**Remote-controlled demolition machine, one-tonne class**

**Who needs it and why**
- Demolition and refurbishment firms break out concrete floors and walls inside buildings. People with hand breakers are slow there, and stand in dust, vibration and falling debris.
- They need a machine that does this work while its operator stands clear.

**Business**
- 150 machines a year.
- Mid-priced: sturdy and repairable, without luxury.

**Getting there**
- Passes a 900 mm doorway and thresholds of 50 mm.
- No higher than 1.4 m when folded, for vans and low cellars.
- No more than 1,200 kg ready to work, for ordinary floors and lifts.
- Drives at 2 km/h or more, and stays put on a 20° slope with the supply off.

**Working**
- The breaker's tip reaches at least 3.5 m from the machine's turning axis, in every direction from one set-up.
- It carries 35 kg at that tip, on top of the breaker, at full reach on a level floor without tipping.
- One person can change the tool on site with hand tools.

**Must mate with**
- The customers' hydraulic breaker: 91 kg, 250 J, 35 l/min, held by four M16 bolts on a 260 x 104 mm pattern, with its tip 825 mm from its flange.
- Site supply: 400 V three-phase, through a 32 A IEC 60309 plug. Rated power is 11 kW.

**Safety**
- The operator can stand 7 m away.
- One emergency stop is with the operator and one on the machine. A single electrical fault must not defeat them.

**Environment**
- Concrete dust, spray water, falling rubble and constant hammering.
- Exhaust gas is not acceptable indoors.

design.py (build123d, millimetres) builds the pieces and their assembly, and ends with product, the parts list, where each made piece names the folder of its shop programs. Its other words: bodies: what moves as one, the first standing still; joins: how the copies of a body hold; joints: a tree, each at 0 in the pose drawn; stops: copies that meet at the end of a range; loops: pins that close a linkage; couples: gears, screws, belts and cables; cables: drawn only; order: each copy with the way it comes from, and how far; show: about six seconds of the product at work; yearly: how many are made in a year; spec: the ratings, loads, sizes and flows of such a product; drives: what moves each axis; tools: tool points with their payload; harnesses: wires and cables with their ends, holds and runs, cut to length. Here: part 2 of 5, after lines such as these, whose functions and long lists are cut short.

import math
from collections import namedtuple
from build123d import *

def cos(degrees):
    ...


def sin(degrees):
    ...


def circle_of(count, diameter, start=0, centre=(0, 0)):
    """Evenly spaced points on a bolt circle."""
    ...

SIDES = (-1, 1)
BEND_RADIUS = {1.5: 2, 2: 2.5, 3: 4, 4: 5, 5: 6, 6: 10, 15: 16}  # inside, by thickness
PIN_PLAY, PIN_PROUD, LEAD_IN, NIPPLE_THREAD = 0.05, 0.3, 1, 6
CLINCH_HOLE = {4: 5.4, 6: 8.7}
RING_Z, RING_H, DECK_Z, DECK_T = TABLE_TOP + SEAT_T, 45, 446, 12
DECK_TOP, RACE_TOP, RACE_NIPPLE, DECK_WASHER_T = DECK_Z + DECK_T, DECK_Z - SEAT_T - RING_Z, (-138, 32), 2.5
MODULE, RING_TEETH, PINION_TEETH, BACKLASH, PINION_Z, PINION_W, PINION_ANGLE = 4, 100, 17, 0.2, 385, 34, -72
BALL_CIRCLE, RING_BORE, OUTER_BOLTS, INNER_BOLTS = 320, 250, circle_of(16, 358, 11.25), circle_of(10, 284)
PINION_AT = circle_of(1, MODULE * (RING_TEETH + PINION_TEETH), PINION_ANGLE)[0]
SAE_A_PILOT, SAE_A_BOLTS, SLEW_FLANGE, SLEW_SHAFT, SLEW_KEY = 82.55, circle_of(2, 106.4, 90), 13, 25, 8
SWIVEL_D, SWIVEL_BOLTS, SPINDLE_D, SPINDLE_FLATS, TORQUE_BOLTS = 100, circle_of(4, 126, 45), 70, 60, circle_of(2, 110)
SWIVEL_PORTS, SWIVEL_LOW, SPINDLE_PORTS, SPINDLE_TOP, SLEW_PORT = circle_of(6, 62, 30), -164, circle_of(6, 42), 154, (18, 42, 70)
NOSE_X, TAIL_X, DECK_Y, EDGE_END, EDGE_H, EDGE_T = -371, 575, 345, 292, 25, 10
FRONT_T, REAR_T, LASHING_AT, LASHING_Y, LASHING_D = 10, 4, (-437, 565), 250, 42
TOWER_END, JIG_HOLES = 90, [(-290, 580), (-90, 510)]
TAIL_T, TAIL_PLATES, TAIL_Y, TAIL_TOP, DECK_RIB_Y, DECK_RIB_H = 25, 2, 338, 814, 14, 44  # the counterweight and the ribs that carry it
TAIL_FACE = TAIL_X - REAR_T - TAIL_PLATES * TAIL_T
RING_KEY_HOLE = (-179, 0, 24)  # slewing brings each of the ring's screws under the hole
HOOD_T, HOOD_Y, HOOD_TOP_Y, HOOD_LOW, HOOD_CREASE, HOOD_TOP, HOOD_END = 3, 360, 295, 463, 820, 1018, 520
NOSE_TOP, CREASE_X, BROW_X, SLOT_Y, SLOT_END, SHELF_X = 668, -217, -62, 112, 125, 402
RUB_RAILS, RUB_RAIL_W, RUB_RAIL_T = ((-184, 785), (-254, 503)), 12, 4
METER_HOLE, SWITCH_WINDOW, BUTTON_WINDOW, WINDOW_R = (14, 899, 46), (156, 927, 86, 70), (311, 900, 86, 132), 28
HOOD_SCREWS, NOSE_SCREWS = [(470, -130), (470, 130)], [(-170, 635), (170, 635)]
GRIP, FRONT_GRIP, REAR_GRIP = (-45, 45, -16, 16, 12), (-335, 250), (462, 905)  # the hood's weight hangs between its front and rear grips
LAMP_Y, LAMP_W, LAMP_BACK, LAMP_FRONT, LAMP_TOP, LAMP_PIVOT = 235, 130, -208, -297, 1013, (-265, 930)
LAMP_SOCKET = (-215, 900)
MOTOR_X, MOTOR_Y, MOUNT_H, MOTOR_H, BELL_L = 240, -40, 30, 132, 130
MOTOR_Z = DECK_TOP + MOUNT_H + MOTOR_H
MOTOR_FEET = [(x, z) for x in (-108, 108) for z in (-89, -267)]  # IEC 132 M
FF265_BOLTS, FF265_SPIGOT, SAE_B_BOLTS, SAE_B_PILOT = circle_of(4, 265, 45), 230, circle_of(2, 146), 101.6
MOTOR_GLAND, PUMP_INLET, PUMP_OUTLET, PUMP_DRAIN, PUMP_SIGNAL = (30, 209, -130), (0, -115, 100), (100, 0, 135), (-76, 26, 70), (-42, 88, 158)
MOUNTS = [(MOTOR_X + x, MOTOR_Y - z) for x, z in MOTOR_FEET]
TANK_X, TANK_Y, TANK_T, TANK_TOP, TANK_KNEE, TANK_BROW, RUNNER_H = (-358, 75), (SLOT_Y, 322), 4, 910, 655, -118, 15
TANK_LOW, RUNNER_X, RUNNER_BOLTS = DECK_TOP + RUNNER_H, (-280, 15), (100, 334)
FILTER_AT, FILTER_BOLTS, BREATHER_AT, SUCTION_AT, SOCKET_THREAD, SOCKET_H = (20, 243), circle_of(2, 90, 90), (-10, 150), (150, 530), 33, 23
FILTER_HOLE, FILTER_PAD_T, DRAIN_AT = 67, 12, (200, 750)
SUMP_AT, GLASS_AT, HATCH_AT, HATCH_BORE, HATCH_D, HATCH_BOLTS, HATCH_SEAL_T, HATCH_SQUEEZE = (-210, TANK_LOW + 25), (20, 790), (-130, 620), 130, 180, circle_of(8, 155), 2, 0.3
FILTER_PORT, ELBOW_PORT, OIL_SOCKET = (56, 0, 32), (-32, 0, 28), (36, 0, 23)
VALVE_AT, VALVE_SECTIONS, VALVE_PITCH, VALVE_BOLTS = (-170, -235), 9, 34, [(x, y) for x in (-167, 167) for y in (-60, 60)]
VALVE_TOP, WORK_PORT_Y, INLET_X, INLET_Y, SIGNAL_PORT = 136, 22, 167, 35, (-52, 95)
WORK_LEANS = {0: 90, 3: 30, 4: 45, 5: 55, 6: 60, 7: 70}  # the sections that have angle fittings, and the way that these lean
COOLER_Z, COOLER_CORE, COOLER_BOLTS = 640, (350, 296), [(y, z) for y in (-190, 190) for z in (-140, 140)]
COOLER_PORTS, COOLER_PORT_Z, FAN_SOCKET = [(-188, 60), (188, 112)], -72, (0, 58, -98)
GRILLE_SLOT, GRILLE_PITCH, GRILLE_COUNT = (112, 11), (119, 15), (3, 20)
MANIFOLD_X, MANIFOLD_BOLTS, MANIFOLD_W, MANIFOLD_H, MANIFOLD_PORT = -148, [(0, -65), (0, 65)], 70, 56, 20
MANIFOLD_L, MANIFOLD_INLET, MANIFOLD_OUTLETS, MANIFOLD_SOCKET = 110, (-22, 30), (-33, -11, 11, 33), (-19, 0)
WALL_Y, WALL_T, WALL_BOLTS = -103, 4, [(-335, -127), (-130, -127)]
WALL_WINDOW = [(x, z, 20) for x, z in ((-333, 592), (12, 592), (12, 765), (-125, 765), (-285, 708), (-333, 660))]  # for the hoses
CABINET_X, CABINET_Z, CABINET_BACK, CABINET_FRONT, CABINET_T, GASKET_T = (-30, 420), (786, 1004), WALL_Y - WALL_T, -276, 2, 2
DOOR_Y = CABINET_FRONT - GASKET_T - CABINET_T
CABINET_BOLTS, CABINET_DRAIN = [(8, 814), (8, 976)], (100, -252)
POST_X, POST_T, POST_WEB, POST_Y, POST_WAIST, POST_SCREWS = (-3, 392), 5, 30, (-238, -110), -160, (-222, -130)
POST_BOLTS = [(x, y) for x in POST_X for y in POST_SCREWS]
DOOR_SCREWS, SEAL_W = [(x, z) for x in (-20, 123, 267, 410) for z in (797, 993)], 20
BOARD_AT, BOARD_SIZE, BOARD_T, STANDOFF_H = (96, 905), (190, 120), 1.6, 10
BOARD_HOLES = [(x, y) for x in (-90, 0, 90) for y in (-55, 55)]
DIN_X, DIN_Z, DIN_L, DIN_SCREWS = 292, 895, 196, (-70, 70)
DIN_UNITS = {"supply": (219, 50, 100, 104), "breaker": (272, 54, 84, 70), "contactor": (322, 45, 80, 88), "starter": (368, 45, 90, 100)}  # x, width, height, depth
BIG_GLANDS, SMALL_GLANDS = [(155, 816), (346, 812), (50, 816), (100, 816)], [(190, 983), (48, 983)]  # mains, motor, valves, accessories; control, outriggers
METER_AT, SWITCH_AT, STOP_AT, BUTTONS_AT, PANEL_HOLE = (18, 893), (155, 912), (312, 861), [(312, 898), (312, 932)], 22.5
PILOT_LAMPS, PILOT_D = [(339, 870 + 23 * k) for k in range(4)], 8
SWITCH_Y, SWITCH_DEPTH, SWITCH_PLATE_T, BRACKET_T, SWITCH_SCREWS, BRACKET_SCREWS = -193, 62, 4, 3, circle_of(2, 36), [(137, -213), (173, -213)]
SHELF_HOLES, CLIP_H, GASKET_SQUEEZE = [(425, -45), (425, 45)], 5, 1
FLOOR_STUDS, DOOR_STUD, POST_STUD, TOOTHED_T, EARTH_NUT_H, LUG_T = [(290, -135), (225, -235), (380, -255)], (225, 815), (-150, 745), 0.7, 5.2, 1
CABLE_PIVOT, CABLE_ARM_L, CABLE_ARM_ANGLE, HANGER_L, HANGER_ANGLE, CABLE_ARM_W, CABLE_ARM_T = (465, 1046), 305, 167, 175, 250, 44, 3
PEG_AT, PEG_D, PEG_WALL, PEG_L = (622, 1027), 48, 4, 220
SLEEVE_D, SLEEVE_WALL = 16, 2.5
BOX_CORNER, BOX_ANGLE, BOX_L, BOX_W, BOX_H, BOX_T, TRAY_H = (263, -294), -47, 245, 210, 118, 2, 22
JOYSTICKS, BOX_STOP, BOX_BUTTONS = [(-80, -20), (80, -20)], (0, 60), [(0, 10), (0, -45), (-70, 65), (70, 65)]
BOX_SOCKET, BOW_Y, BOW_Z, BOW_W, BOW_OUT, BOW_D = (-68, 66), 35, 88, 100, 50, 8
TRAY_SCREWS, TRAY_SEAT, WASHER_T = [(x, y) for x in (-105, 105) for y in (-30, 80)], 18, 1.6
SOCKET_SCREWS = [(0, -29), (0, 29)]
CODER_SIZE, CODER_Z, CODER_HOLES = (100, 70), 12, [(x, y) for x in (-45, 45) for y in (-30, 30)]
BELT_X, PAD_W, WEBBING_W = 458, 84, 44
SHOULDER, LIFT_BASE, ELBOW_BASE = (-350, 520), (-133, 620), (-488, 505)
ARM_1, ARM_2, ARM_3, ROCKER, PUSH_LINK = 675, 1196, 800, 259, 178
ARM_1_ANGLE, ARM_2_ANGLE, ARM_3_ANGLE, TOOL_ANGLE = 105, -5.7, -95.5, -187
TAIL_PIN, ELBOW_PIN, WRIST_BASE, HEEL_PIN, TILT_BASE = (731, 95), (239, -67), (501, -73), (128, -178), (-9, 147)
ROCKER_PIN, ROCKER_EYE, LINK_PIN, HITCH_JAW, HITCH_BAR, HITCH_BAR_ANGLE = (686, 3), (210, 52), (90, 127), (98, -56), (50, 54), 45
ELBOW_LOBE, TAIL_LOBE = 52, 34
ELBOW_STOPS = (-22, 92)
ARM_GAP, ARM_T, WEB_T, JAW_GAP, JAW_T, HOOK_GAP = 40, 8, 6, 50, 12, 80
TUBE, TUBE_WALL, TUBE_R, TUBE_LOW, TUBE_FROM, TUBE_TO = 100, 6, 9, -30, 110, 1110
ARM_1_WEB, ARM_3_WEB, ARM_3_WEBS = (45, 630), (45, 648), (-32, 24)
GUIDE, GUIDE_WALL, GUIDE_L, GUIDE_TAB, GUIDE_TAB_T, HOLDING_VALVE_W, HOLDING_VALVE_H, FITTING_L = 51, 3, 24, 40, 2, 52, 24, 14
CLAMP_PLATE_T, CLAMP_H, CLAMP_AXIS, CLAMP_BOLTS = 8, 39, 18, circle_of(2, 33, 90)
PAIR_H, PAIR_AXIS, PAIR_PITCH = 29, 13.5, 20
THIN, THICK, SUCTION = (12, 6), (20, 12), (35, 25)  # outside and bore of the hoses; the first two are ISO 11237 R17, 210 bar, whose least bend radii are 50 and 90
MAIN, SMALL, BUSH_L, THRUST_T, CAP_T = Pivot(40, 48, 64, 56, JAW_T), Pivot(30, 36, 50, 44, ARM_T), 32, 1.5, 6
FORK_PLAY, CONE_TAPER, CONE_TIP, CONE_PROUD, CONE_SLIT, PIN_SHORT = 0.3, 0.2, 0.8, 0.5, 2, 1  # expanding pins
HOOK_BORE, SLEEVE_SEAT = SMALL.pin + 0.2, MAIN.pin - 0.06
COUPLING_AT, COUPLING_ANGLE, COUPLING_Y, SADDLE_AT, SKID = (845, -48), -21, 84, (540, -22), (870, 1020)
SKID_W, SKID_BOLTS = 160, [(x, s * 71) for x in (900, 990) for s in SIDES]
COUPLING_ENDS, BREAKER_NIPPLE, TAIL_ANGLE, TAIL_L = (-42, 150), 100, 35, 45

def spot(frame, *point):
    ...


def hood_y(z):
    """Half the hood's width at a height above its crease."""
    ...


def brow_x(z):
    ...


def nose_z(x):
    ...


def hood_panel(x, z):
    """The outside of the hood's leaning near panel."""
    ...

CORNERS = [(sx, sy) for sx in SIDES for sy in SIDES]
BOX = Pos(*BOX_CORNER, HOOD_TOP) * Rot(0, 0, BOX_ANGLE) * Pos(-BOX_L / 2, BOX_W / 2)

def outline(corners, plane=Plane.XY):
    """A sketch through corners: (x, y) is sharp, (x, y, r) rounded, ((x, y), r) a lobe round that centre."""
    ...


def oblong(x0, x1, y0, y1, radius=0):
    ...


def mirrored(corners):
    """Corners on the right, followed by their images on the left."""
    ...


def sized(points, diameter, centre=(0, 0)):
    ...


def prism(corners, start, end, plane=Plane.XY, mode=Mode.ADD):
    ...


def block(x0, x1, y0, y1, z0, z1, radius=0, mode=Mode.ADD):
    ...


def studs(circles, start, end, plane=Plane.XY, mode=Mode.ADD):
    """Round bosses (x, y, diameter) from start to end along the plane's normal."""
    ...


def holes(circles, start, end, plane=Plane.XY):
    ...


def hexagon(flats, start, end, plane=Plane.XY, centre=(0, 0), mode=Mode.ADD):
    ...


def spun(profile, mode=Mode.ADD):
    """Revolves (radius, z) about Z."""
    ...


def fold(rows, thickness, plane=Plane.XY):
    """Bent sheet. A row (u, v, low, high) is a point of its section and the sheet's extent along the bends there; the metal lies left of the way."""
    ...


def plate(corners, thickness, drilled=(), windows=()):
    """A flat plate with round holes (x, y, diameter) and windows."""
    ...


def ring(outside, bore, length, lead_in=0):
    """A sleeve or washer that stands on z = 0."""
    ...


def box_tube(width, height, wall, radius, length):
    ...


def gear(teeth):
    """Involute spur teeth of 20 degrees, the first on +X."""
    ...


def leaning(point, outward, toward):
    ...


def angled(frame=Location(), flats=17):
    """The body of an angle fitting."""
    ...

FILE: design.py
def make_swivel_spindle():
    top = SPINDLE_TOP - 17
    with BuildPart() as spindle:
        spun([(0, -132.9), (33.9, -132.9), (33.9, -118.1), (27.95, -118.1), (27.95, 52.1), (SPINDLE_D / 2, 52.1), (SPINDLE_D / 2, top), (0, top)])
        for s in SIDES:
            block(-40, 40, s * SPINDLE_FLATS / 2, s * 40, top - 40, top, mode=Mode.SUBTRACT)
        studs([*sized(SPINDLE_PORTS, 17), (0, 0, 12)], top, SPINDLE_TOP)
    return spindle.part


def make_torque_plate():
    half = SPINDLE_FLATS / 2 + 0.5
    return plate(oblong(-70, 70, -44, 44, 10), 6, sized(TORQUE_BOLTS, 9), [oblong(-36, 36, -half, half, 6)])


def slew_port(side):
    return leaning((side * SLEW_PORT[0], *SLEW_PORT[1:]), (0, 1, 0), (0, 0, 1))


def make_slew_motor():
    with BuildPart() as motor:
        prism([((0, -53), 14), ((22, 0), 26), ((0, 53), 14), ((-22, 0), 26)], 0, SLEW_FLANGE)
        studs([(0, 0, SAE_A_PILOT - 0.05)], -6, 14)
        studs([(0, 0, 72)], -36, -6)  # output bearing
        block(-42, 42, -42, 42, 14, 100, 14)
        studs([(0, 0, 86)], 100, 150)
        studs([(0, 0, 80)], 150, 190)  # brake
        for s in SIDES:
            angled(slew_port(s))
        holes(sized(SAE_A_BOLTS, 13.5), 0, 14)
        spun([(0, -36), (15.05, -36), (15.05, 20), (22, 20), (22, 60), (0, 60)], Mode.SUBTRACT)
    return motor.part


def make_slew_shaft():
    low, high = PINION_Z - DECK_TOP + 0.5, PINION_Z + PINION_W - DECK_TOP
    with BuildPart() as shaft:
        spun([(0, low), (12.49, low), (12.49, high), (15, high), (15, 20.1), (21.9, 20.1), (21.9, 59.9), (0, 59.9)])
        block(8, 15.5, -3.99, 3.99, low + 2, high - 3)  # key DIN 6885, 8 x 7
        holes([(0, 0, 8)], low, low + 20)
    return shaft.part


def make_pinion():
    with BuildPart() as pinion:
        extrude(gear(PINION_TEETH), PINION_W, dir=(0, 0, 1))
        holes([(0, 0, SLEW_SHAFT)], 0, PINION_W)
        block(0, 15.8, -SLEW_KEY / 2, SLEW_KEY / 2, 0, PINION_W, mode=Mode.SUBTRACT)  # keyway DIN 6885
    return pinion.part


def make_pinion_washer():
    return ring(40, 9, 3)


# ---- Deck and rear frame

def make_deck():
    tapped_8 = [*TORQUE_BOLTS, *WALL_BOLTS, *[(x, y) for x in RUNNER_X for y in RUNNER_BOLTS]]
    drilled = [(0, 0, SPINDLE_D + 6), RING_KEY_HOLE, (*PINION_AT, SAE_A_PILOT), *sized(INNER_BOLTS, 13.5), *sized(SAE_A_BOLTS, 12, PINION_AT), *sized(MOUNTS, 10),
               *sized(tapped_8, 8), *sized(VALVE_BOLTS, 8, VALVE_AT), (*RACE_NIPPLE, NIPPLE_THREAD)]
    return plate(oblong(NOSE_X, TAIL_X - REAR_T, -DECK_Y, DECK_Y), DECK_T, drilled)


def make_deck_plug():
    radius = RING_KEY_HOLE[2] / 2
    with BuildPart() as plug:
        spun([(0, -10), (radius - 1, -10), (radius + 0.1, -7), (radius + 0.1, 0), (radius + 3, 0), (radius + 3, 3), (0, 3)])
    return plug.part


def make_deck_edge():
    return plate(oblong(NOSE_X, EDGE_END, DECK_TOP - EDGE_H, DECK_TOP), EDGE_T)


def make_tower_plate():
    """It runs on across the slew ring, so that the deck plate is spared the arm's moment."""
    edge = [(NOSE_X, DECK_TOP), (TOWER_END, DECK_TOP), (TOWER_END, DECK_TOP + 20), (-45, 565, 120), (LIFT_BASE, 42), (-365, 675, 40), (ELBOW_BASE, 38), (-400, 470, 20)]
    return plate(edge, JAW_T, [*fork_holes([SHOULDER], MAIN), *fork_holes([LIFT_BASE, ELBOW_BASE], SMALL), *sized(JIG_HOLES, 24)])


def make_tail_plate(hole=10):
    """Two of them and an outer one are the counterweight. Their window is the duct from the cooler's whole core through the grille."""
    half, high = (size / 2 for size in COOLER_CORE)
    edge = mirrored([(TAIL_Y, DECK_TOP), (TAIL_Y, TAIL_TOP, 20)])
    return plate(edge, TAIL_T, sized(COOLER_BOLTS, hole, (0, COOLER_Z)), [oblong(-half, half, COOLER_Z - high, COOLER_Z + high, 20)])


def make_outer_tail_plate():
    return make_tail_plate(22)  # the cooler's screws bear on the rear panel, and a socket reaches their heads through these holes


def make_deck_rib():
    """It runs from over the slew ring to the counterweight, under motor and cooler."""
    start, top = TOWER_END - 15, DECK_TOP + DECK_RIB_H
    return plate([(start, DECK_TOP), (TAIL_FACE, DECK_TOP), (TAIL_FACE, DECK_TOP + 18), (440, DECK_TOP + 18, 40), (380, top, 40), (160, top, 40), (start, DECK_TOP + 8)], WEB_T)


def make_front_plate():
    return plate(oblong(SLOT_Y, DECK_Y + EDGE_T, DECK_TOP - EDGE_H, NOSE_TOP + 14, 6), FRONT_T, [(*NOSE_SCREWS[1], 8)])


def make_lashing_lug():
    face = NOSE_X - FRONT_T
    return plate([(face, 497), (face, 590), (LASHING_AT, 28), (-412, 532, 15)], FRONT_T, [(*LASHING_AT, LASHING_D + 0.4)])


def make_lashing_tube():
    return ring(LASHING_D, LASHING_D - 10, 80)


def rear_x(z):
    return TAIL_X - 40 * (z - HOOD_CREASE) / (HOOD_TOP - HOOD_T - HOOD_CREASE)


def make_rear_panel():
    wide, narrow, top = HOOD_Y - REAR_T, HOOD_TOP_Y - 7, HOOD_TOP - HOOD_T
    rows = [(TAIL_X, DECK_Z, DECK_Y - REAR_T), (TAIL_X, DECK_TOP, wide),  # its lower corners pass over the folded feet
            (TAIL_X, HOOD_CREASE - 10, wide), (TAIL_X, HOOD_CREASE, wide - 1), (rear_x(top), top, narrow), (SHELF_X, top, narrow)]
    with BuildPart() as panel:
        fold([(x, z, -half, half) for x, z, half in rows], REAR_T, Plane.XZ)
        with BuildSketch(Plane.YZ.offset(TAIL_X)):  # the cooler's grille
            with Locations((0, COOLER_Z)), GridLocations(*GRILLE_PITCH, *GRILLE_COUNT):
                SlotOverall(*GRILLE_SLOT)
        extrude(amount=-REAR_T, mode=Mode.SUBTRACT)
        holes(sized(COOLER_BOLTS, 9, (0, COOLER_Z)), TAIL_X - REAR_T, TAIL_X, Plane.YZ)
        holes([*sized(HOOD_SCREWS, 10.5), *sized(SHELF_HOLES, 26)], top - REAR_T, top)
    return panel.part


def make_near_rear_cheek():
    front, top = HOOD_END + 2, HOOD_TOP - 8
    with BuildPart() as cheek:
        fold([(-hood_y(top), top, front, rear_x(top)), (-HOOD_Y, HOOD_CREASE, front, TAIL_X), (-HOOD_Y, DECK_TOP, front, TAIL_X)], REAR_T, Plane.YZ)
    return cheek.part


def other_hand(shape):
    with BuildPart() as piece:
        add(shape)
        mirror(about=Plane.XZ, mode=Mode.REPLACE)
    return piece.part


def make_far_rear_cheek():
    return other_hand(make_near_rear_cheek())


# ---- Hood and lamps

def hood_window(window):
    width, height = window[2:]
    return oblong(-width / 2, width / 2, -height / 2, height / 2, WINDOW_R)


def hood_side():
    with BuildPart() as side:
        fold([(-y, z, x, HOOD_END) for y, z, x in ((SLOT_Y, HOOD_TOP, BROW_X), (HOOD_TOP_Y, HOOD_TOP, BROW_X - 2), (HOOD_Y, HOOD_CREASE, CREASE_X),
                                                  (HOOD_Y, NOSE_TOP, NOSE_X), (HOOD_Y, HOOD_LOW, NOSE_X))], HOOD_T, Plane.YZ)
        holes(sized(HOOD_SCREWS[:1], 10), HOOD_TOP - HOOD_T, HOOD_TOP)
        prism(oblong(*GRIP), -5, 1, hood_panel(*REAR_GRIP), Mode.SUBTRACT)
    return side.part


def make_near_hood_side():
    with BuildPart() as side:
        add(hood_side())
        holes([(0, 0, METER_HOLE[2])], -5, 1, hood_panel(*METER_HOLE[:2]))
        for window in (SWITCH_WINDOW, BUTTON_WINDOW):
            prism(hood_window(window), -5, 1, hood_panel(*window[:2]), Mode.SUBTRACT)
    return side.part


def make_far_hood_side():
    with BuildPart() as side:
        add(other_hand(hood_side()))
        with BuildSketch(Plane.XZ.offset(-HOOD_Y)):  # the motor's air inlet
            with Locations((MOTOR_X, MOTOR_Z)), GridLocations(114, 18, 2, 11):
                SlotOverall(102, 11)
        extrude(amount=HOOD_T, mode=Mode.SUBTRACT)
    return side.part


def front_grip(side):
    return Plane((FRONT_GRIP[0], side * FRONT_GRIP[1], nose_z(FRONT_GRIP[0])), (0, 1, 0), (NOSE_TOP - HOOD_CREASE, 0, CREASE_X - NOSE_X))


def make_near_hood_front():
    inside, top, shoulder = HOOD_Y - HOOD_T, HOOD_TOP - HOOD_T, HOOD_TOP - 10
    rows = [(brow_x(top), top, HOOD_TOP_Y - 6), (brow_x(shoulder), shoulder, hood_y(shoulder) - 3.5), (CREASE_X, HOOD_CREASE, inside - 0.5), (NOSE_X, NOSE_TOP, inside), (NOSE_X, 610, inside)]
    with BuildPart() as front:
        fold([(x, z, SLOT_Y, y) for x, z, y in rows], HOOD_T, Plane.XZ)
        prism(oblong(*GRIP), -5, 1, front_grip(-1), Mode.SUBTRACT)
        holes(sized(NOSE_SCREWS[:1], CLINCH_HOLE[6]), NOSE_X, NOSE_X + HOOD_T, Plane.YZ)
    return front.part


def make_far_hood_front():
    return other_hand(make_near_hood_front())


def make_hood_bridge():
    return plate(oblong(SLOT_END, SHELF_X, -SLOT_Y, SLOT_Y), HOOD_T)


def rub_rail(start):
    with BuildPart() as rail:
        prism(oblong(-RUB_RAIL_T / 2, RUB_RAIL_T / 2, -RUB_RAIL_W / 2, RUB_RAIL_W / 2, 1.5), start, HOOD_END - 4, Plane.YZ)
    return rail.part


def make_upper_rub_rail():
    return rub_rail(RUB_RAILS[0][0])


def make_lower_rub_rail():
    return rub_rail(RUB_RAILS[1][0])


def make_lamp_guard():
    leg = [(LAMP_FRONT, LAMP_TOP - 30), (-260, nose_z(-260)), (-222, nose_z(-222)), (LAMP_BACK, 832)]
    with BuildPart() as guard:
        fold([(x, -LAMP_W / 2, z, LAMP_TOP) for x, z in leg] + [(x, LAMP_W / 2, z, LAMP_TOP) for x, z in leg[::-1]], HOOD_T)
        holes([(*LAMP_PIVOT, 9)], -LAMP_W, LAMP_W, Plane.XZ)
        holes([(0, LAMP_SOCKET[1], 40)], LAMP_BACK - HOOD_T, LAMP_BACK, Plane.YZ)
    return guard.part


def make_lamp_roof():
    return plate(oblong(LAMP_FRONT, LAMP_BACK, -LAMP_W / 2, LAMP_W / 2, 7), HOOD_T)


def make_lamp():
    half = LAMP_W / 2 - HOOD_T
    with BuildPart() as lamp:
        prism([(-347, 1014, 6), (-302, 806, 8), (-268, 806, 8), (-245, 850, 8), (-245, 1006, 6)], -half, half, Plane.XZ)
        prism(oblong(10 - half, half - 10, -92, 92, 10), -4, 1, Plane((-324.5, 0, 910), (0, 1, 0), (-208, 0, -45)), Mode.SUBTRACT)
        studs([(0, LAMP_SOCKET[1], 24)], -245, LAMP_SOCKET[0], Plane.YZ)
        for s in SIDES:
            holes([(*LAMP_PIVOT, 8)], s * half, s * (half - 16), Plane.XZ)
    return lamp.part


def edge_trim(corners, thickness):
    window = outline(corners)
    lips, opening = (offset(window, by) for by in (7, -3))
    with BuildPart() as trim:
        for sketch, start, end in ((lips, -thickness - 2, -thickness), (window, -thickness, 0), (lips, 0, 2)):
            extrude(Pos(0, 0, start) * sketch, end - start, dir=(0, 0, 1))
        extrude(opening, thickness + 2, both=True, mode=Mode.SUBTRACT)
    return trim.part


# ---- Power pack and hydraulics; Z runs from the motor's flange toward the pump

def make_motor():
    with BuildPart() as motor:
        spun([(0, -390), (110, -390), (128, -372), (128, -305), (112, -305), (112, -40), (95, -14), (150, -14), (150, 0), (114.95, 0), (114.95, 4), (0, 4)])
        with BuildSketch(Plane.XY.offset(-305)):
            with PolarLocations(118, 17, -22.5, 225, endpoint=True):
                Rectangle(20, 5)
        extrude(amount=245)
        for s in SIDES:
            prism([(s * 55, -MOTOR_H), (s * 128, -MOTOR_H), (s * 128, 15 - MOTOR_H), (s * 78, 15 - MOTOR_H), (s * 78, -70), (s * 55, -70)], -290, -66)
        block(-58, 58, 100, 185, -190, -74, 8)  # terminal box
        studs([(*MOTOR_GLAND[::2], 30)], -MOTOR_GLAND[1], -185, Plane.XZ)
        holes([(x, z, 12) for x, z in MOTOR_FEET], MOTOR_H - 16, MOTOR_H, Plane.XZ)
        holes(sized(FF265_BOLTS, 14.5), -14, 0)
        spun([(0, 4), (20.05, 4), (20.05, -70), (65, -70), (65, -280), (20.05, -280), (20.05, -330), (0, -330)], Mode.SUBTRACT)
    return motor.part


def make_motor_rotor():
    with BuildPart() as rotor:
        spun([(0, 80), (19, 80), (19, 0), (20, 0), (20, -70.1), (64.5, -70.1), (64.5, -279.9), (20, -279.9), (20, -329), (0, -329)])
        block(14, 22, -5, 5, 5, 75)
    return rotor.part


def make_jaw_coupling():
    with BuildPart() as coupling:
        spun([(18.99, 30), (33, 30), (33, 66), (40, 66), (40, 104), (30, 104), (30, 118), (11.1, 118), (11.1, 82), (18.99, 82)])
        block(0, 22.3, -5, 5, 30, 82, mode=Mode.SUBTRACT)
        block(0, 14.2, -3.2, 3.2, 82, 118, mode=Mode.SUBTRACT)
    return coupling.part


def make_bell_housing():
    with BuildPart() as bell:
        spun([(FF265_SPIGOT / 2, 0), (150, 0), (150, 16), (120, 16), (90, BELL_L), (SAE_B_PILOT / 2, BELL_L), (SAE_B_PILOT / 2, BELL_L - 24), (88, BELL_L - 24), (FF265_SPIGOT / 2, 6)])
        holes(sized(FF265_BOLTS, 12), 0, 16)
        holes(sized(SAE_B_BOLTS, 12), BELL_L - 24, BELL_L)
    return bell.part


def make_pump():
    with BuildPart() as pump:
        prism([((-73, 0), 15), ((0, -30), 32), ((73, 0), 15), ((0, 30), 32)], 0, 14)
        studs([(0, 0, SAE_B_PILOT - 0.05)], -9, 0)
        block(-60, 60, -66, 66, 14, 178, 28)
        block(-28, 28, 66, 108, 100, 172, 4)  # load-sensing control
        x, y, z = PUMP_OUTLET
        block(55, x + 15, y - 40, y - 12, z - 15, z + 15, 6)  # pressure elbow
        hexagon(25, -y, 12 - y, Plane.XZ, (x, z))
        studs([(*PUMP_DRAIN[1:], 22)], PUMP_DRAIN[0], -60, Plane.YZ)
        studs([(*PUMP_SIGNAL[1:], 17)], PUMP_SIGNAL[0], -28, Plane.YZ)
        block(-25, 25, PUMP_INLET[1] - 25, -64, 115, 165, 8)  # suction elbow
        studs([(*PUMP_INLET[:2], 42)], PUMP_INLET[2], 115)
        holes(sized(SAE_B_BOLTS, 13.5), 0, 14)
        spun([(0, -9), (12.55, -9), (12.55, 40), (42, 40), (42, 120), (0, 120)], Mode.SUBTRACT)
    return pump.part


def make_pump_shaft():
    with BuildPart() as shaft:
        spun([(0, -42), (11.1, -42), (11.1, -12), (12.5, -12), (12.5, 40.1), (41.5, 40.1), (41.5, 119.9), (0, 119.9)])
        block(7, 14, -3.2, 3.2, -40, -14)
    return shaft.part


def make_rubber_mount():
    with BuildPart() as mount:
        spun([(0, -10), (5, -10), (5, 0), (22, 0), (22, 3), (19, MOUNT_H / 2), (22, MOUNT_H - 3), (22, MOUNT_H), (5, MOUNT_H), (5, MOUNT_H - 13), (0, MOUNT_H - 13)])
    return mount.part


def make_tank_tub():
    (front, rear), (inner, outer) = TANK_X, TANK_Y
    with BuildPart() as tub:
        fold([(x, z, TANK_T - outer, -inner - TANK_T) for x, z in ((front, TANK_KNEE - 40), (front, TANK_LOW), (rear, TANK_LOW), (rear, TANK_TOP - TANK_T))], TANK_T, Plane.XZ)
        holes(sized([SUCTION_AT, DRAIN_AT], 36), rear - TANK_T, rear, Plane.YZ)
    return tub.part


def make_tank_lid():
    (front, rear), (inner, outer) = TANK_X, TANK_Y
    with BuildPart() as lid:
        fold([(x, z, TANK_T - outer, -inner - TANK_T) for x, z in ((rear, TANK_TOP), (TANK_BROW, TANK_TOP), (front, TANK_KNEE), (front, TANK_KNEE - 40))], TANK_T, Plane.XZ)
        holes([(*FILTER_AT, FILTER_HOLE), (*BREATHER_AT, 36)], TANK_TOP - TANK_T, TANK_TOP)
    return lid.part


def make_tank_side(drilled=()):
    (front, rear), radius = TANK_X, BEND_RADIUS[TANK_T] + TANK_T
    return plate([(x, z, radius) for x, z in ((front, TANK_LOW), (rear, TANK_LOW), (rear, TANK_TOP), (TANK_BROW, TANK_TOP), (front, TANK_KNEE))], TANK_T, drilled)


def make_far_tank_side():
    return make_tank_side([(*HATCH_AT, HATCH_BORE), *sized([SUMP_AT, GLASS_AT], 36)])


def hatch_disc(thickness, drilled):
    with BuildPart() as disc:
        studs([(0, 0, HATCH_D)], 0, thickness)
        holes(drilled, 0, thickness)
    return disc.part


def make_hatch_ring():
    return hatch_disc(FILTER_PAD_T, [(0, 0, HATCH_BORE), *sized(HATCH_BOLTS, 8)])  # the tank's side closes its threads off from the oil


def make_hatch_seal():
    return hatch_disc(HATCH_SEAL_T, [(0, 0, HATCH_BORE), *sized(HATCH_BOLTS, 9)])


def make_hatch_cover():
    return hatch_disc(WEB_T, sized(HATCH_BOLTS, 9))


def make_tank_runner():
    return plate(oblong(-15, 15, RUNNER_BOLTS[0] - 10, RUNNER_BOLTS[1] + 10), RUNNER_H, [(0, y, 9) for y in RUNNER_BOLTS])


def make_filter_pad():
    return plate([((0, -45), 24), ((8, 0), 44), ((0, 45), 24), ((-8, 0), 44)], FILTER_PAD_T, [(0, 0, FILTER_HOLE), *sized(FILTER_BOLTS, 8)])  # the lid closes its threads off from the oil


def make_tank_socket():
    bore, mouth, depth = SOCKET_THREAD / 2, 35.4 / 2, 3.1  # port ISO 6149-1, M33 x 2, with the O-ring's seat of 15 degrees
    throat = mouth - depth * sin(15) / cos(15)
    with BuildPart() as socket:
        spun([(bore, 0), (25, 0), (25, SOCKET_H), (mouth, SOCKET_H), (throat, SOCKET_H - depth), (bore, SOCKET_H - depth - throat + bore)])
    return socket.part


def make_sump_plug():
    with BuildPart() as plug:
        spun([(0, -14), (SOCKET_THREAD / 2, -14), (SOCKET_THREAD / 2, 0), (20.5, 0), (20.5, 6), (0, 6)])
        hexagon(14, -6, 6, mode=Mode.SUBTRACT)
    return plug.part


def make_sight_glass():
    with BuildPart() as glass:
        studs([(0, 0, SOCKET_THREAD)], -14, 0)
        hexagon(41, 0, 8)
        holes([(0, 0, 26)], 6, 8)
    return glass.part


def make_breather():
    with BuildPart() as breather:
        spun([(0, -220), (7, -220), (7, -14), (SOCKET_THREAD / 2, -14), (SOCKET_THREAD / 2, 0), (22, 0), (22, 12), (30, 12), (30, 34), (24, 40), (0, 40)])
        studs([(*OIL_SOCKET[1:], 12)], 28, OIL_SOCKET[0], Plane.YZ)
    return breather.part


def tank_elbow(outlet):
    mouth, _, height = ELBOW_PORT
    with BuildPart() as elbow:
        studs([(0, 0, SOCKET_THREAD)], -14, 0)
        hexagon(41, 0, 8)
        block(-19, 19, -19, 19, 8, height + 18.5, 8)
        studs([(0, height, outlet)], mouth, -10, Plane.YZ)
    return elbow.part


def make_return_filter():
    with BuildPart() as unit:
        prism([((0, -45), 11), ((12, 0), 28), ((0, 45), 11), ((-12, 0), 28)], 0, 10)
        spun([(0, -190), (33, -190), (33, 0), (36, 0), (36, 58), (30, 66), (0, 66)])
        hexagon(24, 66, 76)
        studs([(*FILTER_PORT[1:], 30)], 30, FILTER_PORT[0], Plane.YZ)
        holes(sized(FILTER_BOLTS, 9), 0, 10)
    return unit.part


def valve_x(section):
    return (section - (VALVE_SECTIONS - 1) / 2) * VALVE_PITCH


def work_seat(section, side):
    return Pos(valve_x(section), side * WORK_PORT_Y, VALVE_TOP) * Rot(0, 0, WORK_LEANS.get(section, 0))


def make_valve_block():
    sections = [valve_x(k) for k in range(VALVE_SECTIONS)]
    with BuildPart() as valve:
        block(-160, 160, -42, 42, 16, 112)
        for x in sections:
            block(x - 16, x + 16, -45, 45, 12, 116)
        for s in SIDES:
            block(s * 154, s * 180, -48, 48, 0, 120)
            block(s * 154, s * 180, -72, 72, 0, 10)
        studs([(x, 55, 30) for x in sections], -98, 98, Plane.XZ)  # solenoids
        studs([(x, s * WORK_PORT_Y, 19) for x in sections for s in SIDES], 112, VALVE_TOP)
        for section in WORK_LEANS:
            for s in SIDES:
                angled(work_seat(section, s))
        studs([(INLET_X, -INLET_Y, 22), (INLET_X, INLET_Y, 22), (INLET_X, 0, 23)], 112, VALVE_TOP)  # pressure, return, and a socket M23 for all coils
        studs([(INLET_X, SIGNAL_PORT[1], 17)], 48, -SIGNAL_PORT[0], Plane.XZ)
        holes(sized(VALVE_BOLTS, 9), 0, 10)
    return valve.part


def make_cooler():
    with BuildPart() as cooler:  # it sheds 4 kW of heat; core, cowl and fan as one solid
        block(-205, 205, -160, 160, -50, 0, 8)
        with BuildSketch():
            with GridLocations(1, GRILLE_PITCH[1], 1, GRILLE_COUNT[1]):
                Rectangle(COOLER_CORE[0], GRILLE_SLOT[1])
        extrude(amount=-32, mode=Mode.SUBTRACT)
        with BuildSketch(Plane.XY.offset(-32)):  # the cowl spreads the fan's air over the core
            Rectangle(*COOLER_CORE)
        extrude(amount=-16, mode=Mode.SUBTRACT)
        spun([(0, -50), (145, -50), (138, -85), (0, -85)])
        holes([(0, 0, 260)], -85, -48)
        studs([(0, 0, 96)], -110, -55)
        with BuildSketch(Plane.XY.offset(-85)):
            with PolarLocations(90, 12):
                Rectangle(90, 5)
        extrude(amount=5)
        studs(sized(COOLER_PORTS, 26), COOLER_PORT_Z, -50)
        studs([(*FAN_SOCKET[::2], 22)], -FAN_SOCKET[1], -40, Plane.XZ)
        holes(sized(COOLER_BOLTS, 8), -20, 0)
    return cooler.part

def make_manifold():
    half = MANIFOLD_W / 2
    with BuildPart() as manifold:
        block(-half, half, -MANIFOLD_L / 2, MANIFOLD_L / 2, 0, MANIFOLD_H)
        block(-half, half, -75, 75, 0, 10)
        studs([(y, MANIFOLD_H / 2, 17) for y in MANIFOLD_OUTLETS], -half - MANIFOLD_PORT, half + MANIFOLD_PORT, Plane.YZ)
        studs([(*MANIFOLD_INLET, 19)], -MANIFOLD_L / 2 - FITTING_L, MANIFOLD_L / 2 + FITTING_L, Plane.XZ)
        studs([(*MANIFOLD_SOCKET, 12)], MANIFOLD_H, MANIFOLD_H + MANIFOLD_PORT)
        studs([(19 * sx, 39 * sy, 30) for sx, sy in CORNERS], MANIFOLD_H, MANIFOLD_H + 45)  # one solenoid for each leg
        holes(sized(MANIFOLD_BOLTS, 6.6), 0, 10)
    return manifold.part


def make_bay_wall():
    rows = [(-142, DECK_TOP, -355, -110), (WALL_Y, DECK_TOP, -355, -110), (WALL_Y, 490, -355, -110), (WALL_Y, 490, -355, 28), (WALL_Y, 665, -355, 28), (WALL_Y, CABINET_Z[1], -30, 28)]
    with BuildPart() as wall:
        fold(rows, WALL_T, Plane.YZ)
        holes(sized(WALL_BOLTS, 9), DECK_TOP, DECK_TOP + WALL_T)
        holes(sized(CABINET_BOLTS, CLINCH_HOLE[6]), -WALL_Y, -CABINET_BACK, Plane.XZ)
        prism(WALL_WINDOW, -WALL_Y, -CABINET_BACK, Plane.XZ, Mode.SUBTRACT)
    return wall.part


def make_cabinet_post():
    """It stands across the machine, square to the bay wall, and its flange lies under the cabinet's floor."""
    (near, far), top = POST_Y, CABINET_Z[0]
    rows = [(POST_WEB, z, y, far) for z, y in ((DECK_TOP, POST_WAIST - 20), (top - 70, POST_WAIST), (top - 24, near), (top, near))] + [(-18, top, near, far)]
    with BuildPart() as post:
        fold([(x, z, -b, -a) for x, z, a, b in rows], POST_T, Plane.XZ)
        holes([*[(0, y, 7) for y in POST_SCREWS], (0, VALVE_AT[1] + VALVE_BOLTS[-1][1], 16)], top - POST_T, top)  # the large hole lets a key down to the valve block's screw
        holes([(*POST_STUD, 6.6)], POST_WEB - POST_T, POST_WEB, Plane.YZ)
    return post.part


# ---- Cabinet and switchgear

def make_cabinet():
    low, high = CABINET_Z
    drilled = [*sized(CABINET_BOLTS, 7), *sized(BOARD_HOLES, 4.2, BOARD_AT), *[(DIN_X + x, DIN_Z, CLINCH_HOLE[4]) for x in DIN_SCREWS], *sized(BIG_GLANDS, 25.5), *sized(SMALL_GLANDS, 16.5)]
    with BuildPart() as cabinet:
        fold([(y, z, *CABINET_X) for y, z in ((CABINET_FRONT, low), (CABINET_BACK, low), (CABINET_BACK, high), (CABINET_FRONT, high))], CABINET_T, Plane.YZ)
        holes(drilled, -CABINET_BACK, CABINET_T - CABINET_BACK, Plane.XZ)
        holes([*sized(FLOOR_STUDS + BRACKET_SCREWS, 6.6), *sized(POST_BOLTS, CLINCH_HOLE[6]), (*CABINET_DRAIN, 16.5)], low, low + CABINET_T)
    return cabinet.part


def make_cabinet_end():
    low, high, back, front = CABINET_Z[0] + CABINET_T, CABINET_Z[1] - CABINET_T, CABINET_BACK - CABINET_T, CABINET_FRONT + CABINET_T
    return plate([(front, low), (back, low, 3), (back, high, 3), (front, high)], CABINET_T)


def cabinet_mouth():
    return oblong(CABINET_X[0] + SEAL_W, CABINET_X[1] - SEAL_W, CABINET_Z[0] + SEAL_W, CABINET_Z[1] - SEAL_W, 6)


def make_cabinet_frame():
    return plate(oblong(*CABINET_X, CABINET_Z[0] + CABINET_T, CABINET_Z[1] - CABINET_T), CABINET_T, sized(DOOR_SCREWS, CLINCH_HOLE[6]), [cabinet_mouth()])  # the gasket's seat


def make_cabinet_door():
    low, high, lip = CABINET_Z[0] - 5, CABINET_Z[1] + 5, DOOR_Y + 18  # the folded edges stiffen it and shed water
    drilled = [*sized(DOOR_SCREWS, 7), (*DOOR_STUD, 6.6), *sized([METER_AT, SWITCH_AT, STOP_AT, *BUTTONS_AT], PANEL_HOLE), *sized(PILOT_LAMPS, PILOT_D)]
    with BuildPart() as door:
        fold([(y, z, *CABINET_X) for y, z in ((lip, high), (DOOR_Y, high), (DOOR_Y, low), (lip, low))], CABINET_T, Plane.YZ)
        holes(drilled, -DOOR_Y - CABINET_T, -DOOR_Y, Plane.XZ)
    return door.part


def make_door_gasket():
    return plate(oblong(*CABINET_X, *CABINET_Z, 4), GASKET_T + GASKET_SQUEEZE, sized(DOOR_SCREWS, 7), [cabinet_mouth()])


def make_switch_bracket():
    (x, z), floor = SWITCH_AT, CABINET_Z[0] + CABINET_T
    back = SWITCH_Y + BRACKET_T
    with BuildPart() as bracket:
        fold([(y, height, x - 32, x + 32) for y, height in ((back - 35, floor), (back, floor), (back, z + 20))], BRACKET_T, Plane.YZ)
        holes(sized(BRACKET_SCREWS, CLINCH_HOLE[6]), floor, floor + BRACKET_T)
        holes(sized(SWITCH_SCREWS, 4.5, SWITCH_AT), -back, -SWITCH_Y, Plane.XZ)
        prism(oblong(x - 18, x + 18, floor + 16, floor + 70, 10), -back, -SWITCH_Y, Plane.XZ, Mode.SUBTRACT)  # for the mains wires
    return bracket.part


def make_main_switch():
    with BuildPart() as switch:  # it stays in the cabinet; its square shaft slips out of the knob when the door comes off
        block(-27, 27, -27, 27, 0, SWITCH_DEPTH, 3)
        block(-3, 3, -3, 3, SWITCH_DEPTH, SWITCH_Y - DOOR_Y)
        holes(sized(SWITCH_SCREWS, 4), 0, 10)
    return switch.part


def make_din_rail():
    with BuildPart() as rail:  # EN 60715, 35 x 7.5
        prism(mirrored([(13.5, 0), (13.5, 6.5), (17.5, 6.5), (17.5, 7.5), (12.5, 7.5), (12.5, 1)]), -DIN_L / 2, DIN_L / 2, Plane.YZ)
        holes([(x, 0, 4.5) for x in DIN_SCREWS], 0, 1)
    return rail.part


def din_unit(kind):
    _, width, height, depth = DIN_UNITS[kind]
    side = [(17.5, 0), (17.5, -1), (16.9, -1), (17.5, -4), (21, -4), (21, 0), (height / 2, 0), (height / 2, depth - 18), (23, depth - 18), (23, depth)]
    with BuildPart() as unit:
        prism(mirrored(side), -width / 2, width / 2, Plane.YZ)
    return unit.part


def operator(head):
    """The part of a panel device in front of a 2 mm panel, on its M22 stem."""
    with BuildPart() as device:
        spun([(0, -14), (11, -14), (11, 0), *head])
    return device.part


def make_stop_button():
    return operator([(15, 0), (15, 12), (11, 14), (11, 20), (19, 20), (19, 27), (12, 32), (0, 33)])


def make_push_button():
    return operator([(14, 0), (14, 9), (11, 10), (11, 13), (0, 14)])


def make_hour_meter():
    return operator([(21, 0), (21, 36), (18, 38), (17, 36), (0, 36)])


def make_switch_knob():
    with BuildPart() as knob:
        add(operator([(15, 0), (15, 22), (0, 22)]))
        prism([((-8, 4), 7), ((20, -9), 3)], 14, 30)
        block(-3.2, 3.2, -3.2, 3.2, -14, 0, mode=Mode.SUBTRACT)
    return knob.part


def make_switch_plate():
    return plate(oblong(-26, 26, -26, 26, 3), SWITCH_PLATE_T, [(0, 0, PANEL_HOLE)])


def make_pilot_lamp():
    radius = PILOT_D / 2
    with BuildPart() as lamp:
        spun([(0, -24), (radius - 0.5, -24), (radius - 0.5, -7), (radius + 0.4, -CABINET_T), (radius - 0.05, -CABINET_T), (radius - 0.05, 0), (5.5, 0), (5.5, 2), (3, 5), (0, 5.5)])
    return lamp.part


def make_joystick():
    with BuildPart() as stick:
        add(operator([(26, 0), (26, 5), (19, 9), (20, 13), (13, 17), (14, 21), (9, 25), (14, 34), (16, 68), (14, 76), (8, 78), (8, 81), (0, 81)]))
        holes(sized(circle_of(10, 32, 18), 5), 38, 80)  # flutes
    return stick.part


def device_body(width, height, depth):
    """The part of a panel device behind the panel, which screws onto its stem."""
    with BuildPart() as device:
        block(-width / 2, width / 2, -height / 2, height / 2, -depth, 0, 3)
        holes([(0, 0, 22)], -14, 0)
    return device.part


def gland(thread, cable, ways=((0, 0),)):
    flats, mouth = thread + 5, math.hypot(*ways[0]) + cable / 2 + 2
    with BuildPart() as piece:
        spun([(0, -10), (thread / 2, -10), (thread / 2, 0), (flats / 2 - 1, 0), (flats / 2 - 1, 22), (mouth, 28), (0, 28)])
        hexagon(flats, 0, 5)
        hexagon(flats, 10, 20)
        holes(sized(ways, cable), -10, 28)
    return piece.part


def make_cabinet_drain():
    with BuildPart() as drain:
        shank(16, 8)
        hexagon(19, 0, 6)
    return drain.part


def make_grommet():
    with BuildPart() as grommet:
        spun([(9, 3), (16, 3), (16, 0), (13, 0), (13, -REAR_T), (16, -REAR_T), (16, -REAR_T - 3), (9, -REAR_T - 3)])
    return grommet.part


def make_cable_clip():
    with BuildPart() as clip:
        block(-10, 10, -10, 10, 0, 2, 2)
        studs([(0, CLIP_H, 8.6)], -5, 5, Plane.YZ)
        holes([(0, CLIP_H, 5.6)], -5, 5, Plane.YZ)
        block(-5, 5, -1.5, 1.5, CLIP_H, 2 * CLIP_H, mode=Mode.SUBTRACT)
    return clip.part


def bare_board(size, mounting):
    return plate(oblong(-size[0] / 2, size[0] / 2, -size[1] / 2, size[1] / 2), BOARD_T, sized(mounting, 3.2))


def make_controller_board():
    return bare_board(BOARD_SIZE, BOARD_HOLES)


def make_coder_board():
    return bare_board(CODER_SIZE, CODER_HOLES)


# ---- Cable arm

def channel(legs, width, thickness):
    """A U along X that opens toward -Y. legs: (y, from, to) from a leg's tip up to the web."""
    fold([(y, -width / 2, a, b) for y, a, b in legs] + [(y, width / 2, a, b) for y, a, b in legs[::-1]], thickness, Plane.YZ)


def cable_channel(legs, width, pivots):
    with BuildPart() as piece:
        channel(legs, width, CABLE_ARM_T)
        holes([(x, 0, 10.5) for x in pivots], -width, width)
    return piece.part


def make_cable_arm_foot():
    return cable_channel([(-14, -16, 16), (CABLE_PIVOT[1] - HOOD_TOP + HOOD_T, -28, 40)], CABLE_ARM_W + 2 * CABLE_ARM_T, [0])


def make_cable_arm():
    return cable_channel([(y, -14, CABLE_ARM_L + 14) for y in (-18, 22)], CABLE_ARM_W, [0, CABLE_ARM_L])


def make_cable_hanger():
    return cable_channel([(-20, -14, HANGER_L), (10, -14, HANGER_L), (24, 30, HANGER_L)], CABLE_ARM_W + 2 * CABLE_ARM_T, [0])


def make_hinge_cheek():
    return plate([(CABLE_ARM_L - 84, 8, 4), (CABLE_ARM_L - 64, -30, 4), (CABLE_ARM_L - 30, -30, 4), (CABLE_ARM_L - 30, 13, 4)], CABLE_ARM_T)


def make_peg_lug():
    return plate([(rear_x(z), z) for z in (1005, 915)] + [(PEG_AT, PEG_D / 2 + 10)], ARM_T, [(*PEG_AT, PEG_D + 0.4)])


def make_cable_peg():
    return ring(PEG_D, PEG_D - 2 * PEG_WALL, PEG_L)  # the coiled cables hang on it for transport


def make_pivot_sleeve():
    return ring(SLEEVE_D, SLEEVE_D - 2 * SLEEVE_WALL, CABLE_ARM_W - 2 * CABLE_ARM_T)


def make_mains_plug():
    with BuildPart() as plug:  # IEC 60309, 32 A, 3P + E
        spun([(0, 0), (18, 0), (20, -10), (33, -12), (35, -18), (35, -58), (37, -60), (37, -128), (44, -132), (44, -142), (0, -142)])
    return plug.part


def make_plug_nose():
    with BuildPart() as nose:
        spun([(0, -142), (50, -142), (50, -162), (46, -166), (31, -166), (29, -214), (26, -214), (26, -170), (0, -170)])
        studs(sized(circle_of(4, 30), 6), -208, -168)
        studs(sized(circle_of(12, 99), 6), -160, -144)
    return nose.part


# ---- Control box

def make_box_shell():
    half = BOX_W / 2
    with BuildPart() as shell:
        fold([(y, z, -BOX_L / 2, BOX_L / 2) for y, z in ((half, TRAY_H), (half, BOX_H), (-half, BOX_H), (-half, TRAY_H))], BOX_T, Plane.YZ)
        holes(sized([*JOYSTICKS, BOX_STOP, *BOX_BUTTONS], PANEL_HOLE), BOX_H - BOX_T, BOX_H)
    return shell.part


def box_end(side):
    x, half, top = side * BOX_L / 2, BOX_W / 2 - BOX_T, BOX_H - BOX_T
    with BuildPart() as end:
        fold([(x - side * 30, TRAY_H, -half, half), (x, TRAY_H, -half, half), (x, top - 3, -half, half), (x, top, 3 - half, half - 3)][::side], BOX_T, Plane.XZ)
        holes(sized([p for p in TRAY_SCREWS if p[0] * side > 0], CLINCH_HOLE[6]), TRAY_H, TRAY_H + BOX_T)
    return end.part


def make_box_end():
    return box_end(-1)


def make_box_socket_end():
    with BuildPart() as end:
        add(box_end(1))
        holes([(*BOX_SOCKET, 30), *sized(SOCKET_SCREWS, CLINCH_HOLE[4], BOX_SOCKET)], BOX_L / 2 - BOX_T, BOX_L / 2, Plane.YZ)
    return end.part


def make_box_tray():
    x, y = BOX_L / 2, BOX_W / 2
    with BuildPart() as tray:
        block(-x, x, -y, y, 0, TRAY_H, 4)
        block(3 - x, x - 3, 3 - y, y - 3, 3, TRAY_H, 2, Mode.SUBTRACT)
        studs(sized(TRAY_SCREWS, 18), 0, TRAY_H)
        studs(sized(CODER_HOLES, 8), 0, CODER_Z)
        holes(sized(TRAY_SCREWS, 6.6), 0, TRAY_H)
        holes(sized(TRAY_SCREWS, 13), 0, TRAY_SEAT)
        holes(sized(CODER_HOLES, 2.3), 2, CODER_Z)
    return tray.part


def make_belt_bow():
    with BuildPart() as bow:
        with BuildLine() as path:
            FilletPolyline((0, -BOW_W / 2), (BOW_OUT, -BOW_W / 2), (BOW_OUT, BOW_W / 2), (0, BOW_W / 2), radius=2 * BOW_D)
        with BuildSketch(Plane.YZ):
            with Locations((-BOW_W / 2, 0)):
                Circle(BOW_D / 2)
        sweep(path=path.line)
    return bow.part


def make_box_socket():
    with BuildPart() as socket:
        block(-20, 20, -35, 35, 0, 4, 5)
        block(-19, 19, -24, 24, 4, 28, 3)
        studs([(0, 0, 26)], -10, 0)
        for s in SIDES:  # spring latches
            prism([(s * x, z) for x, z in ((19, 8), (22.5, 8), (22.5, 40), (21.2, 40), (20.4, 34), (21, 34), (21, 12), (19, 12))], -8, 8, Plane.XZ)
        block(-12, 12, -17, 17, 16, 28, mode=Mode.SUBTRACT)
        holes(sized(SOCKET_SCREWS, 4.5), 0, 4)
    return socket.part


def make_box_plug():
    with BuildPart() as plug:
        block(-12, 12, -17, 17, 17, 28)
        block(-21, 21, -33, 33, 28, 78, 5)
        for s in SIDES:
            block(s * 20, s * 21, -9, 9, 34, 41, mode=Mode.SUBTRACT)
        hexagon(24, 33, 50, Plane.XZ, (0, 58))
        studs([(0, 58, 21)], 50, 62, Plane.XZ)
    return plug.part


def make_belt():
    inner = [(-272, 1100), (-324, 1100, 20), (-340, 900, 200), (-368, 815, 100), (-368, 672)]
    outer = [(-380, 672), (-380, 817, 112), (-352, 902, 188), (-335, 1112, 32), (-272, 1112)]
    left, right, bar = BELT_X - PAD_W / 2, BELT_X + PAD_W / 2, BOX_L / 2 + BOW_OUT
    loop = Plane(BOX * Pos(0, BOW_Y, BOW_Z) * Plane.XZ.location)
    pad = [(left - 24, 1125), (right - 30, 1125), (right + 6, 930, 600), (right - 2, 674, 28), (left - 2, 674, 16), (left + 6, 930, 600)]
    face = outline(pad, Plane.XZ.offset(280))
    stitches = offset(face, -8) - offset(face, -10)
    with BuildPart() as seam:  # the stitched edge of the pad
        prism([(y + 1.5, z - 1.5, *radius) for y, z, *radius in outer] + [(-272, 1130), (-400, 1130), (-400, 660)], left - 30, right + 10, Plane.YZ)
        extrude(stitches, 120, dir=(0, -1, 0), mode=Mode.INTERSECT)
    with BuildPart() as belt:
        prism(inner + outer, left - 30, right + 10, Plane.YZ)
        prism(pad, 260, 390, Plane.XZ, Mode.INTERSECT)
        add(seam.part, mode=Mode.SUBTRACT)
        prism([(left + 34, 700), (left + 34 + WEBBING_W, 700), (left + 48 + WEBBING_W, 376, 8), (left + 48, 376, 8)], 369, 372, Plane.XZ)
        prism(oblong(left + 30, left + 42 + WEBBING_W, 632, 666, 4), 368, 379, Plane.XZ)  # buckle
        for z in (637, 651):
            prism(oblong(left + 35, left + 37 + WEBBING_W, z, z + 10, 2), 374, 379, Plane.XZ, Mode.SUBTRACT)
        prism([((bar, 0), BOW_D / 2 + 3), ((bar + 75, 0), 2)], -WEBBING_W / 2, WEBBING_W / 2, loop)
        prism(oblong(bar + 14, bar + 17, 0, WEBBING_W), -78, -WEBBING_W / 4, loop)
        prism(oblong(-10, bar + 24, 10, 10 + PAD_W, 20), -86, -74, loop)  # the other pad stands behind the box
        holes([(bar, 0, BOW_D)], -WEBBING_W / 2, WEBBING_W / 2, loop)
    return belt.part


# ---- Arm

def boss_hole(point, pivot):
    return (*point, pivot.boss + 0.3)


def fork_holes(points, pivot):
    return sized(points, pivot.pin + FORK_PLAY)


def first_arm_edge():
    return [((0, 0), 47), (130, -47, 400), (330, -56, 400), ((ARM_1, 0), ELBOW_LOBE), (TAIL_PIN, TAIL_LOBE), (525, 46, 250)]


def make_first_arm_side():
    return plate(first_arm_edge(), ARM_T, [boss_hole((0, 0), MAIN), boss_hole((ARM_1, 0), MAIN), *fork_holes([TAIL_PIN], SMALL)])


def make_stop_pad():
    """Inside each side of the first arm, round the elbow's boss; it widens the edge that lands on the elbow's stops."""
    with BuildPart() as pad:
        add(plate([((ARM_1, 0), ELBOW_LOBE), (TAIL_PIN, TAIL_LOBE)], JAW_T, [boss_hole((ARM_1, 0), MAIN)]))
        holes([(*TAIL_PIN, 108)], 0, JAW_T)  # clear of the lift rod's eye
    return pad.part


def make_first_arm_web():
    return plate(oblong(*ARM_1_WEB, -ARM_GAP, ARM_GAP), WEB_T)


def make_hose_guide():
    outside = GUIDE + 2 * GUIDE_WALL
    with BuildPart() as guide:  # it opens to take the hoses; band and rubber lining as one solid
        studs([(0, outside / 2, outside)], -GUIDE_L / 2, GUIDE_L / 2, Plane.YZ)
        block(-10, 10, 2, GUIDE_TAB + 10, 0, GUIDE_TAB_T)
        holes([(0, outside / 2, GUIDE)], -GUIDE_L / 2, GUIDE_L / 2, Plane.YZ)
        holes([(0, GUIDE_TAB, 8.4)], 0, GUIDE_TAB_T)
        fillet([e for e in guide.edges().filter_by(GeomType.CIRCLE) if abs(e.radius - GUIDE / 2) < 0.01], 2)
    return guide.part


def make_second_arm_tube():
    return box_tube(TUBE, TUBE, TUBE_WALL, TUBE_R, TUBE_TO - TUBE_FROM)


def make_elbow_cheek():
    edge = [((0, 0), 45), (140, -27, 200), (285, -21, 8), (208, 14, 16), (285, 61, 9), (150, 61, 40), (108, 82, 60)]  # ends in a fish mouth
    return plate(edge, JAW_T, fork_holes([(0, 0)], MAIN))


def make_elbow_stop():
    first_arm = plate(first_arm_edge(), JAW_T)
    with BuildPart() as stop:  # two inside each cheek; the first arm's edges and pads land on their two faces at the ends of the elbow's swing
        block(48, TUBE_FROM, TUBE_LOW + 2, TUBE_LOW + TUBE - 8, 0, JAW_T)
        with Locations([Rot(0, 0, ARM_1_ANGLE - ARM_2_ANGLE - angle) * Pos(-ARM_1, 0) for angle in ELBOW_STOPS]):
            add(first_arm, mode=Mode.SUBTRACT)
    return stop.part


def make_wrist_cheek():
    edge = [((ARM_2, 0), 43), (1110, 76, 60), (1030, 60, 100), (925, 60, 10), (925, -21, 10), (1025, -21, 100), (1108, -42, 100)]
    return plate(edge, JAW_T, fork_holes([(ARM_2, 0)], MAIN))


def make_cylinder_lug():
    edge = [(125, TUBE_LOW), (125, TUBE_LOW - 10), (ELBOW_PIN, 34), (WRIST_BASE, 34), (640, TUBE_LOW - 8), (640, TUBE_LOW)]
    return plate(edge, ARM_T, fork_holes([ELBOW_PIN, WRIST_BASE], SMALL), [oblong(280, 450, -66, -36, 12)])


def make_skid_plate():
    return plate(oblong(*SKID, -SKID_W / 2, SKID_W / 2, 8), JAW_T, sized(SKID_BOLTS, 8))  # tapped for accessories; bolts keep the threads clean


def make_coupling_bracket():
    with BuildPart() as bracket:
        fold([(0, 110, -80, 80), (0, TUBE / 2, -80, 80), (42, TUBE / 2, -80, 80)], 5, Plane.XZ)
        holes([(0, COUPLING_Y, PANEL_HOLE)], 0, 5, Plane.YZ)
    return bracket.part


def coupling_tail():
    return Plane((0, 0, COUPLING_ENDS[1]), z_dir=(-sin(TAIL_ANGLE), 0, cos(TAIL_ANGLE)))


def hose_tail(plane):
    studs([(0, 0, 23)], -8, TAIL_L, plane)


def make_tool_coupling():
    back, front = COUPLING_ENDS
    with BuildPart() as coupling:
        spun([(0, back), (9, back), (9, -22), (11, -22), (11, 0), (13, 0), (13, 62), (19, 64), (19, 92), (15, 94), (15, front), (0, front)])
        hexagon(30, 0, 12)
        hexagon(30, 30, 52)
        hose_tail(coupling_tail())
    return coupling.part


def make_clamp_plate():
    return plate(oblong(-15, 15, -25, 25, 3), CLAMP_PLATE_T, sized([*CLAMP_BOLTS, (0, 0)], 6))


def hose_clamp(length, height, bores, bolts):
    with BuildPart() as clamp:  # DIN 3015; both shells and their cover plate as one solid
        block(-15, 15, -length / 2, length / 2, 0, height, 3)
        holes(bores, -15, 15, Plane.YZ)
        holes(sized(bolts, 6.6), 0, height)
    return clamp.part


def make_hose_clamp():
    return hose_clamp(50, CLAMP_H, [(0, CLAMP_AXIS, THICK[0])], CLAMP_BOLTS)


def make_pair_clamp():
    return hose_clamp(37, PAIR_H, [(s * PAIR_PITCH / 2, PAIR_AXIS, THIN[0]) for s in SIDES], [(0, 0)])


def make_third_arm_side():
    edge = [((0, 0), 44), (72, -100, 90), (HEEL_PIN, 32), (215, -42, 130), (690, -38), ((ARM_3, 0), 42), (690, 42, 100), (610, 35, 200), (300, 36, 400),
          (160, 48, 300), (62, 78, 70), (TILT_BASE, 34)]
    return plate(edge, ARM_T, [boss_hole((0, 0), MAIN), boss_hole((ARM_3, 0), MAIN), boss_hole(ROCKER_PIN, SMALL), *fork_holes([HEEL_PIN, TILT_BASE], SMALL)])


def make_third_arm_web():
    return plate(oblong(*ARM_3_WEB, -ARM_GAP, ARM_GAP), WEB_T)


def make_rocker():
    edge = [((0, 0), 33), (105, 38, 110), ((ROCKER, 0), 33), (ROCKER_EYE, 29), (85, 100, 130)]
    return plate(edge, JAW_T, fork_holes([(0, 0), (ROCKER, 0), ROCKER_EYE], SMALL))


def make_link_plate():
    return plate([((0, 0), 34), ((PUSH_LINK, 0), 41)], ARM_T, [boss_hole((0, 0), SMALL), boss_hole((PUSH_LINK, 0), MAIN)])


def make_hitch_plate():
    x, y = HITCH_JAW
    window = [spot(Pos(*HITCH_BAR) * Rot(0, 0, HITCH_BAR_ANGLE), *corner)[:2] for corner in oblong(-25.2, 25.2, -10.2, 10.2)]
    blank = plate([((0, 0), 42), (HITCH_JAW, 38), (LINK_PIN, 38)], JAW_T, [*fork_holes([(0, 0)], MAIN), (*LINK_PIN, SLEEVE_SEAT)], [window])
    with BuildPart() as hitch:
        add(blank)
        prism([(x - 18, y - 60), (x + 18, y - 60), (HITCH_JAW, SMALL.pin / 2 + 0.2)], 0, JAW_T, mode=Mode.SUBTRACT)  # the jaw picks a tool up by its adapter's bar
    return hitch.part


def make_hitch_bar():
    return plate(oblong(-25, 25, -10, 10), 2 * HOOK_GAP - 10)


def make_link_sleeve():
    """The push link's own pin, pressed into the hitch. The tool's locking pin passes through it, so the link stays on when the tool is off."""
    with BuildPart() as sleeve:
        add(ring(MAIN.pin, SMALL.pin + 0.1, 2 * HOOK_GAP - 1))
        chamfer(sleeve.edges().filter_by(GeomType.CIRCLE), LEAD_IN)
    return sleeve.part


def make_adapter_bar():
    with BuildPart() as bar:
        Cylinder(SMALL.pin / 2, 2 * HOOK_GAP)
    return bar.part
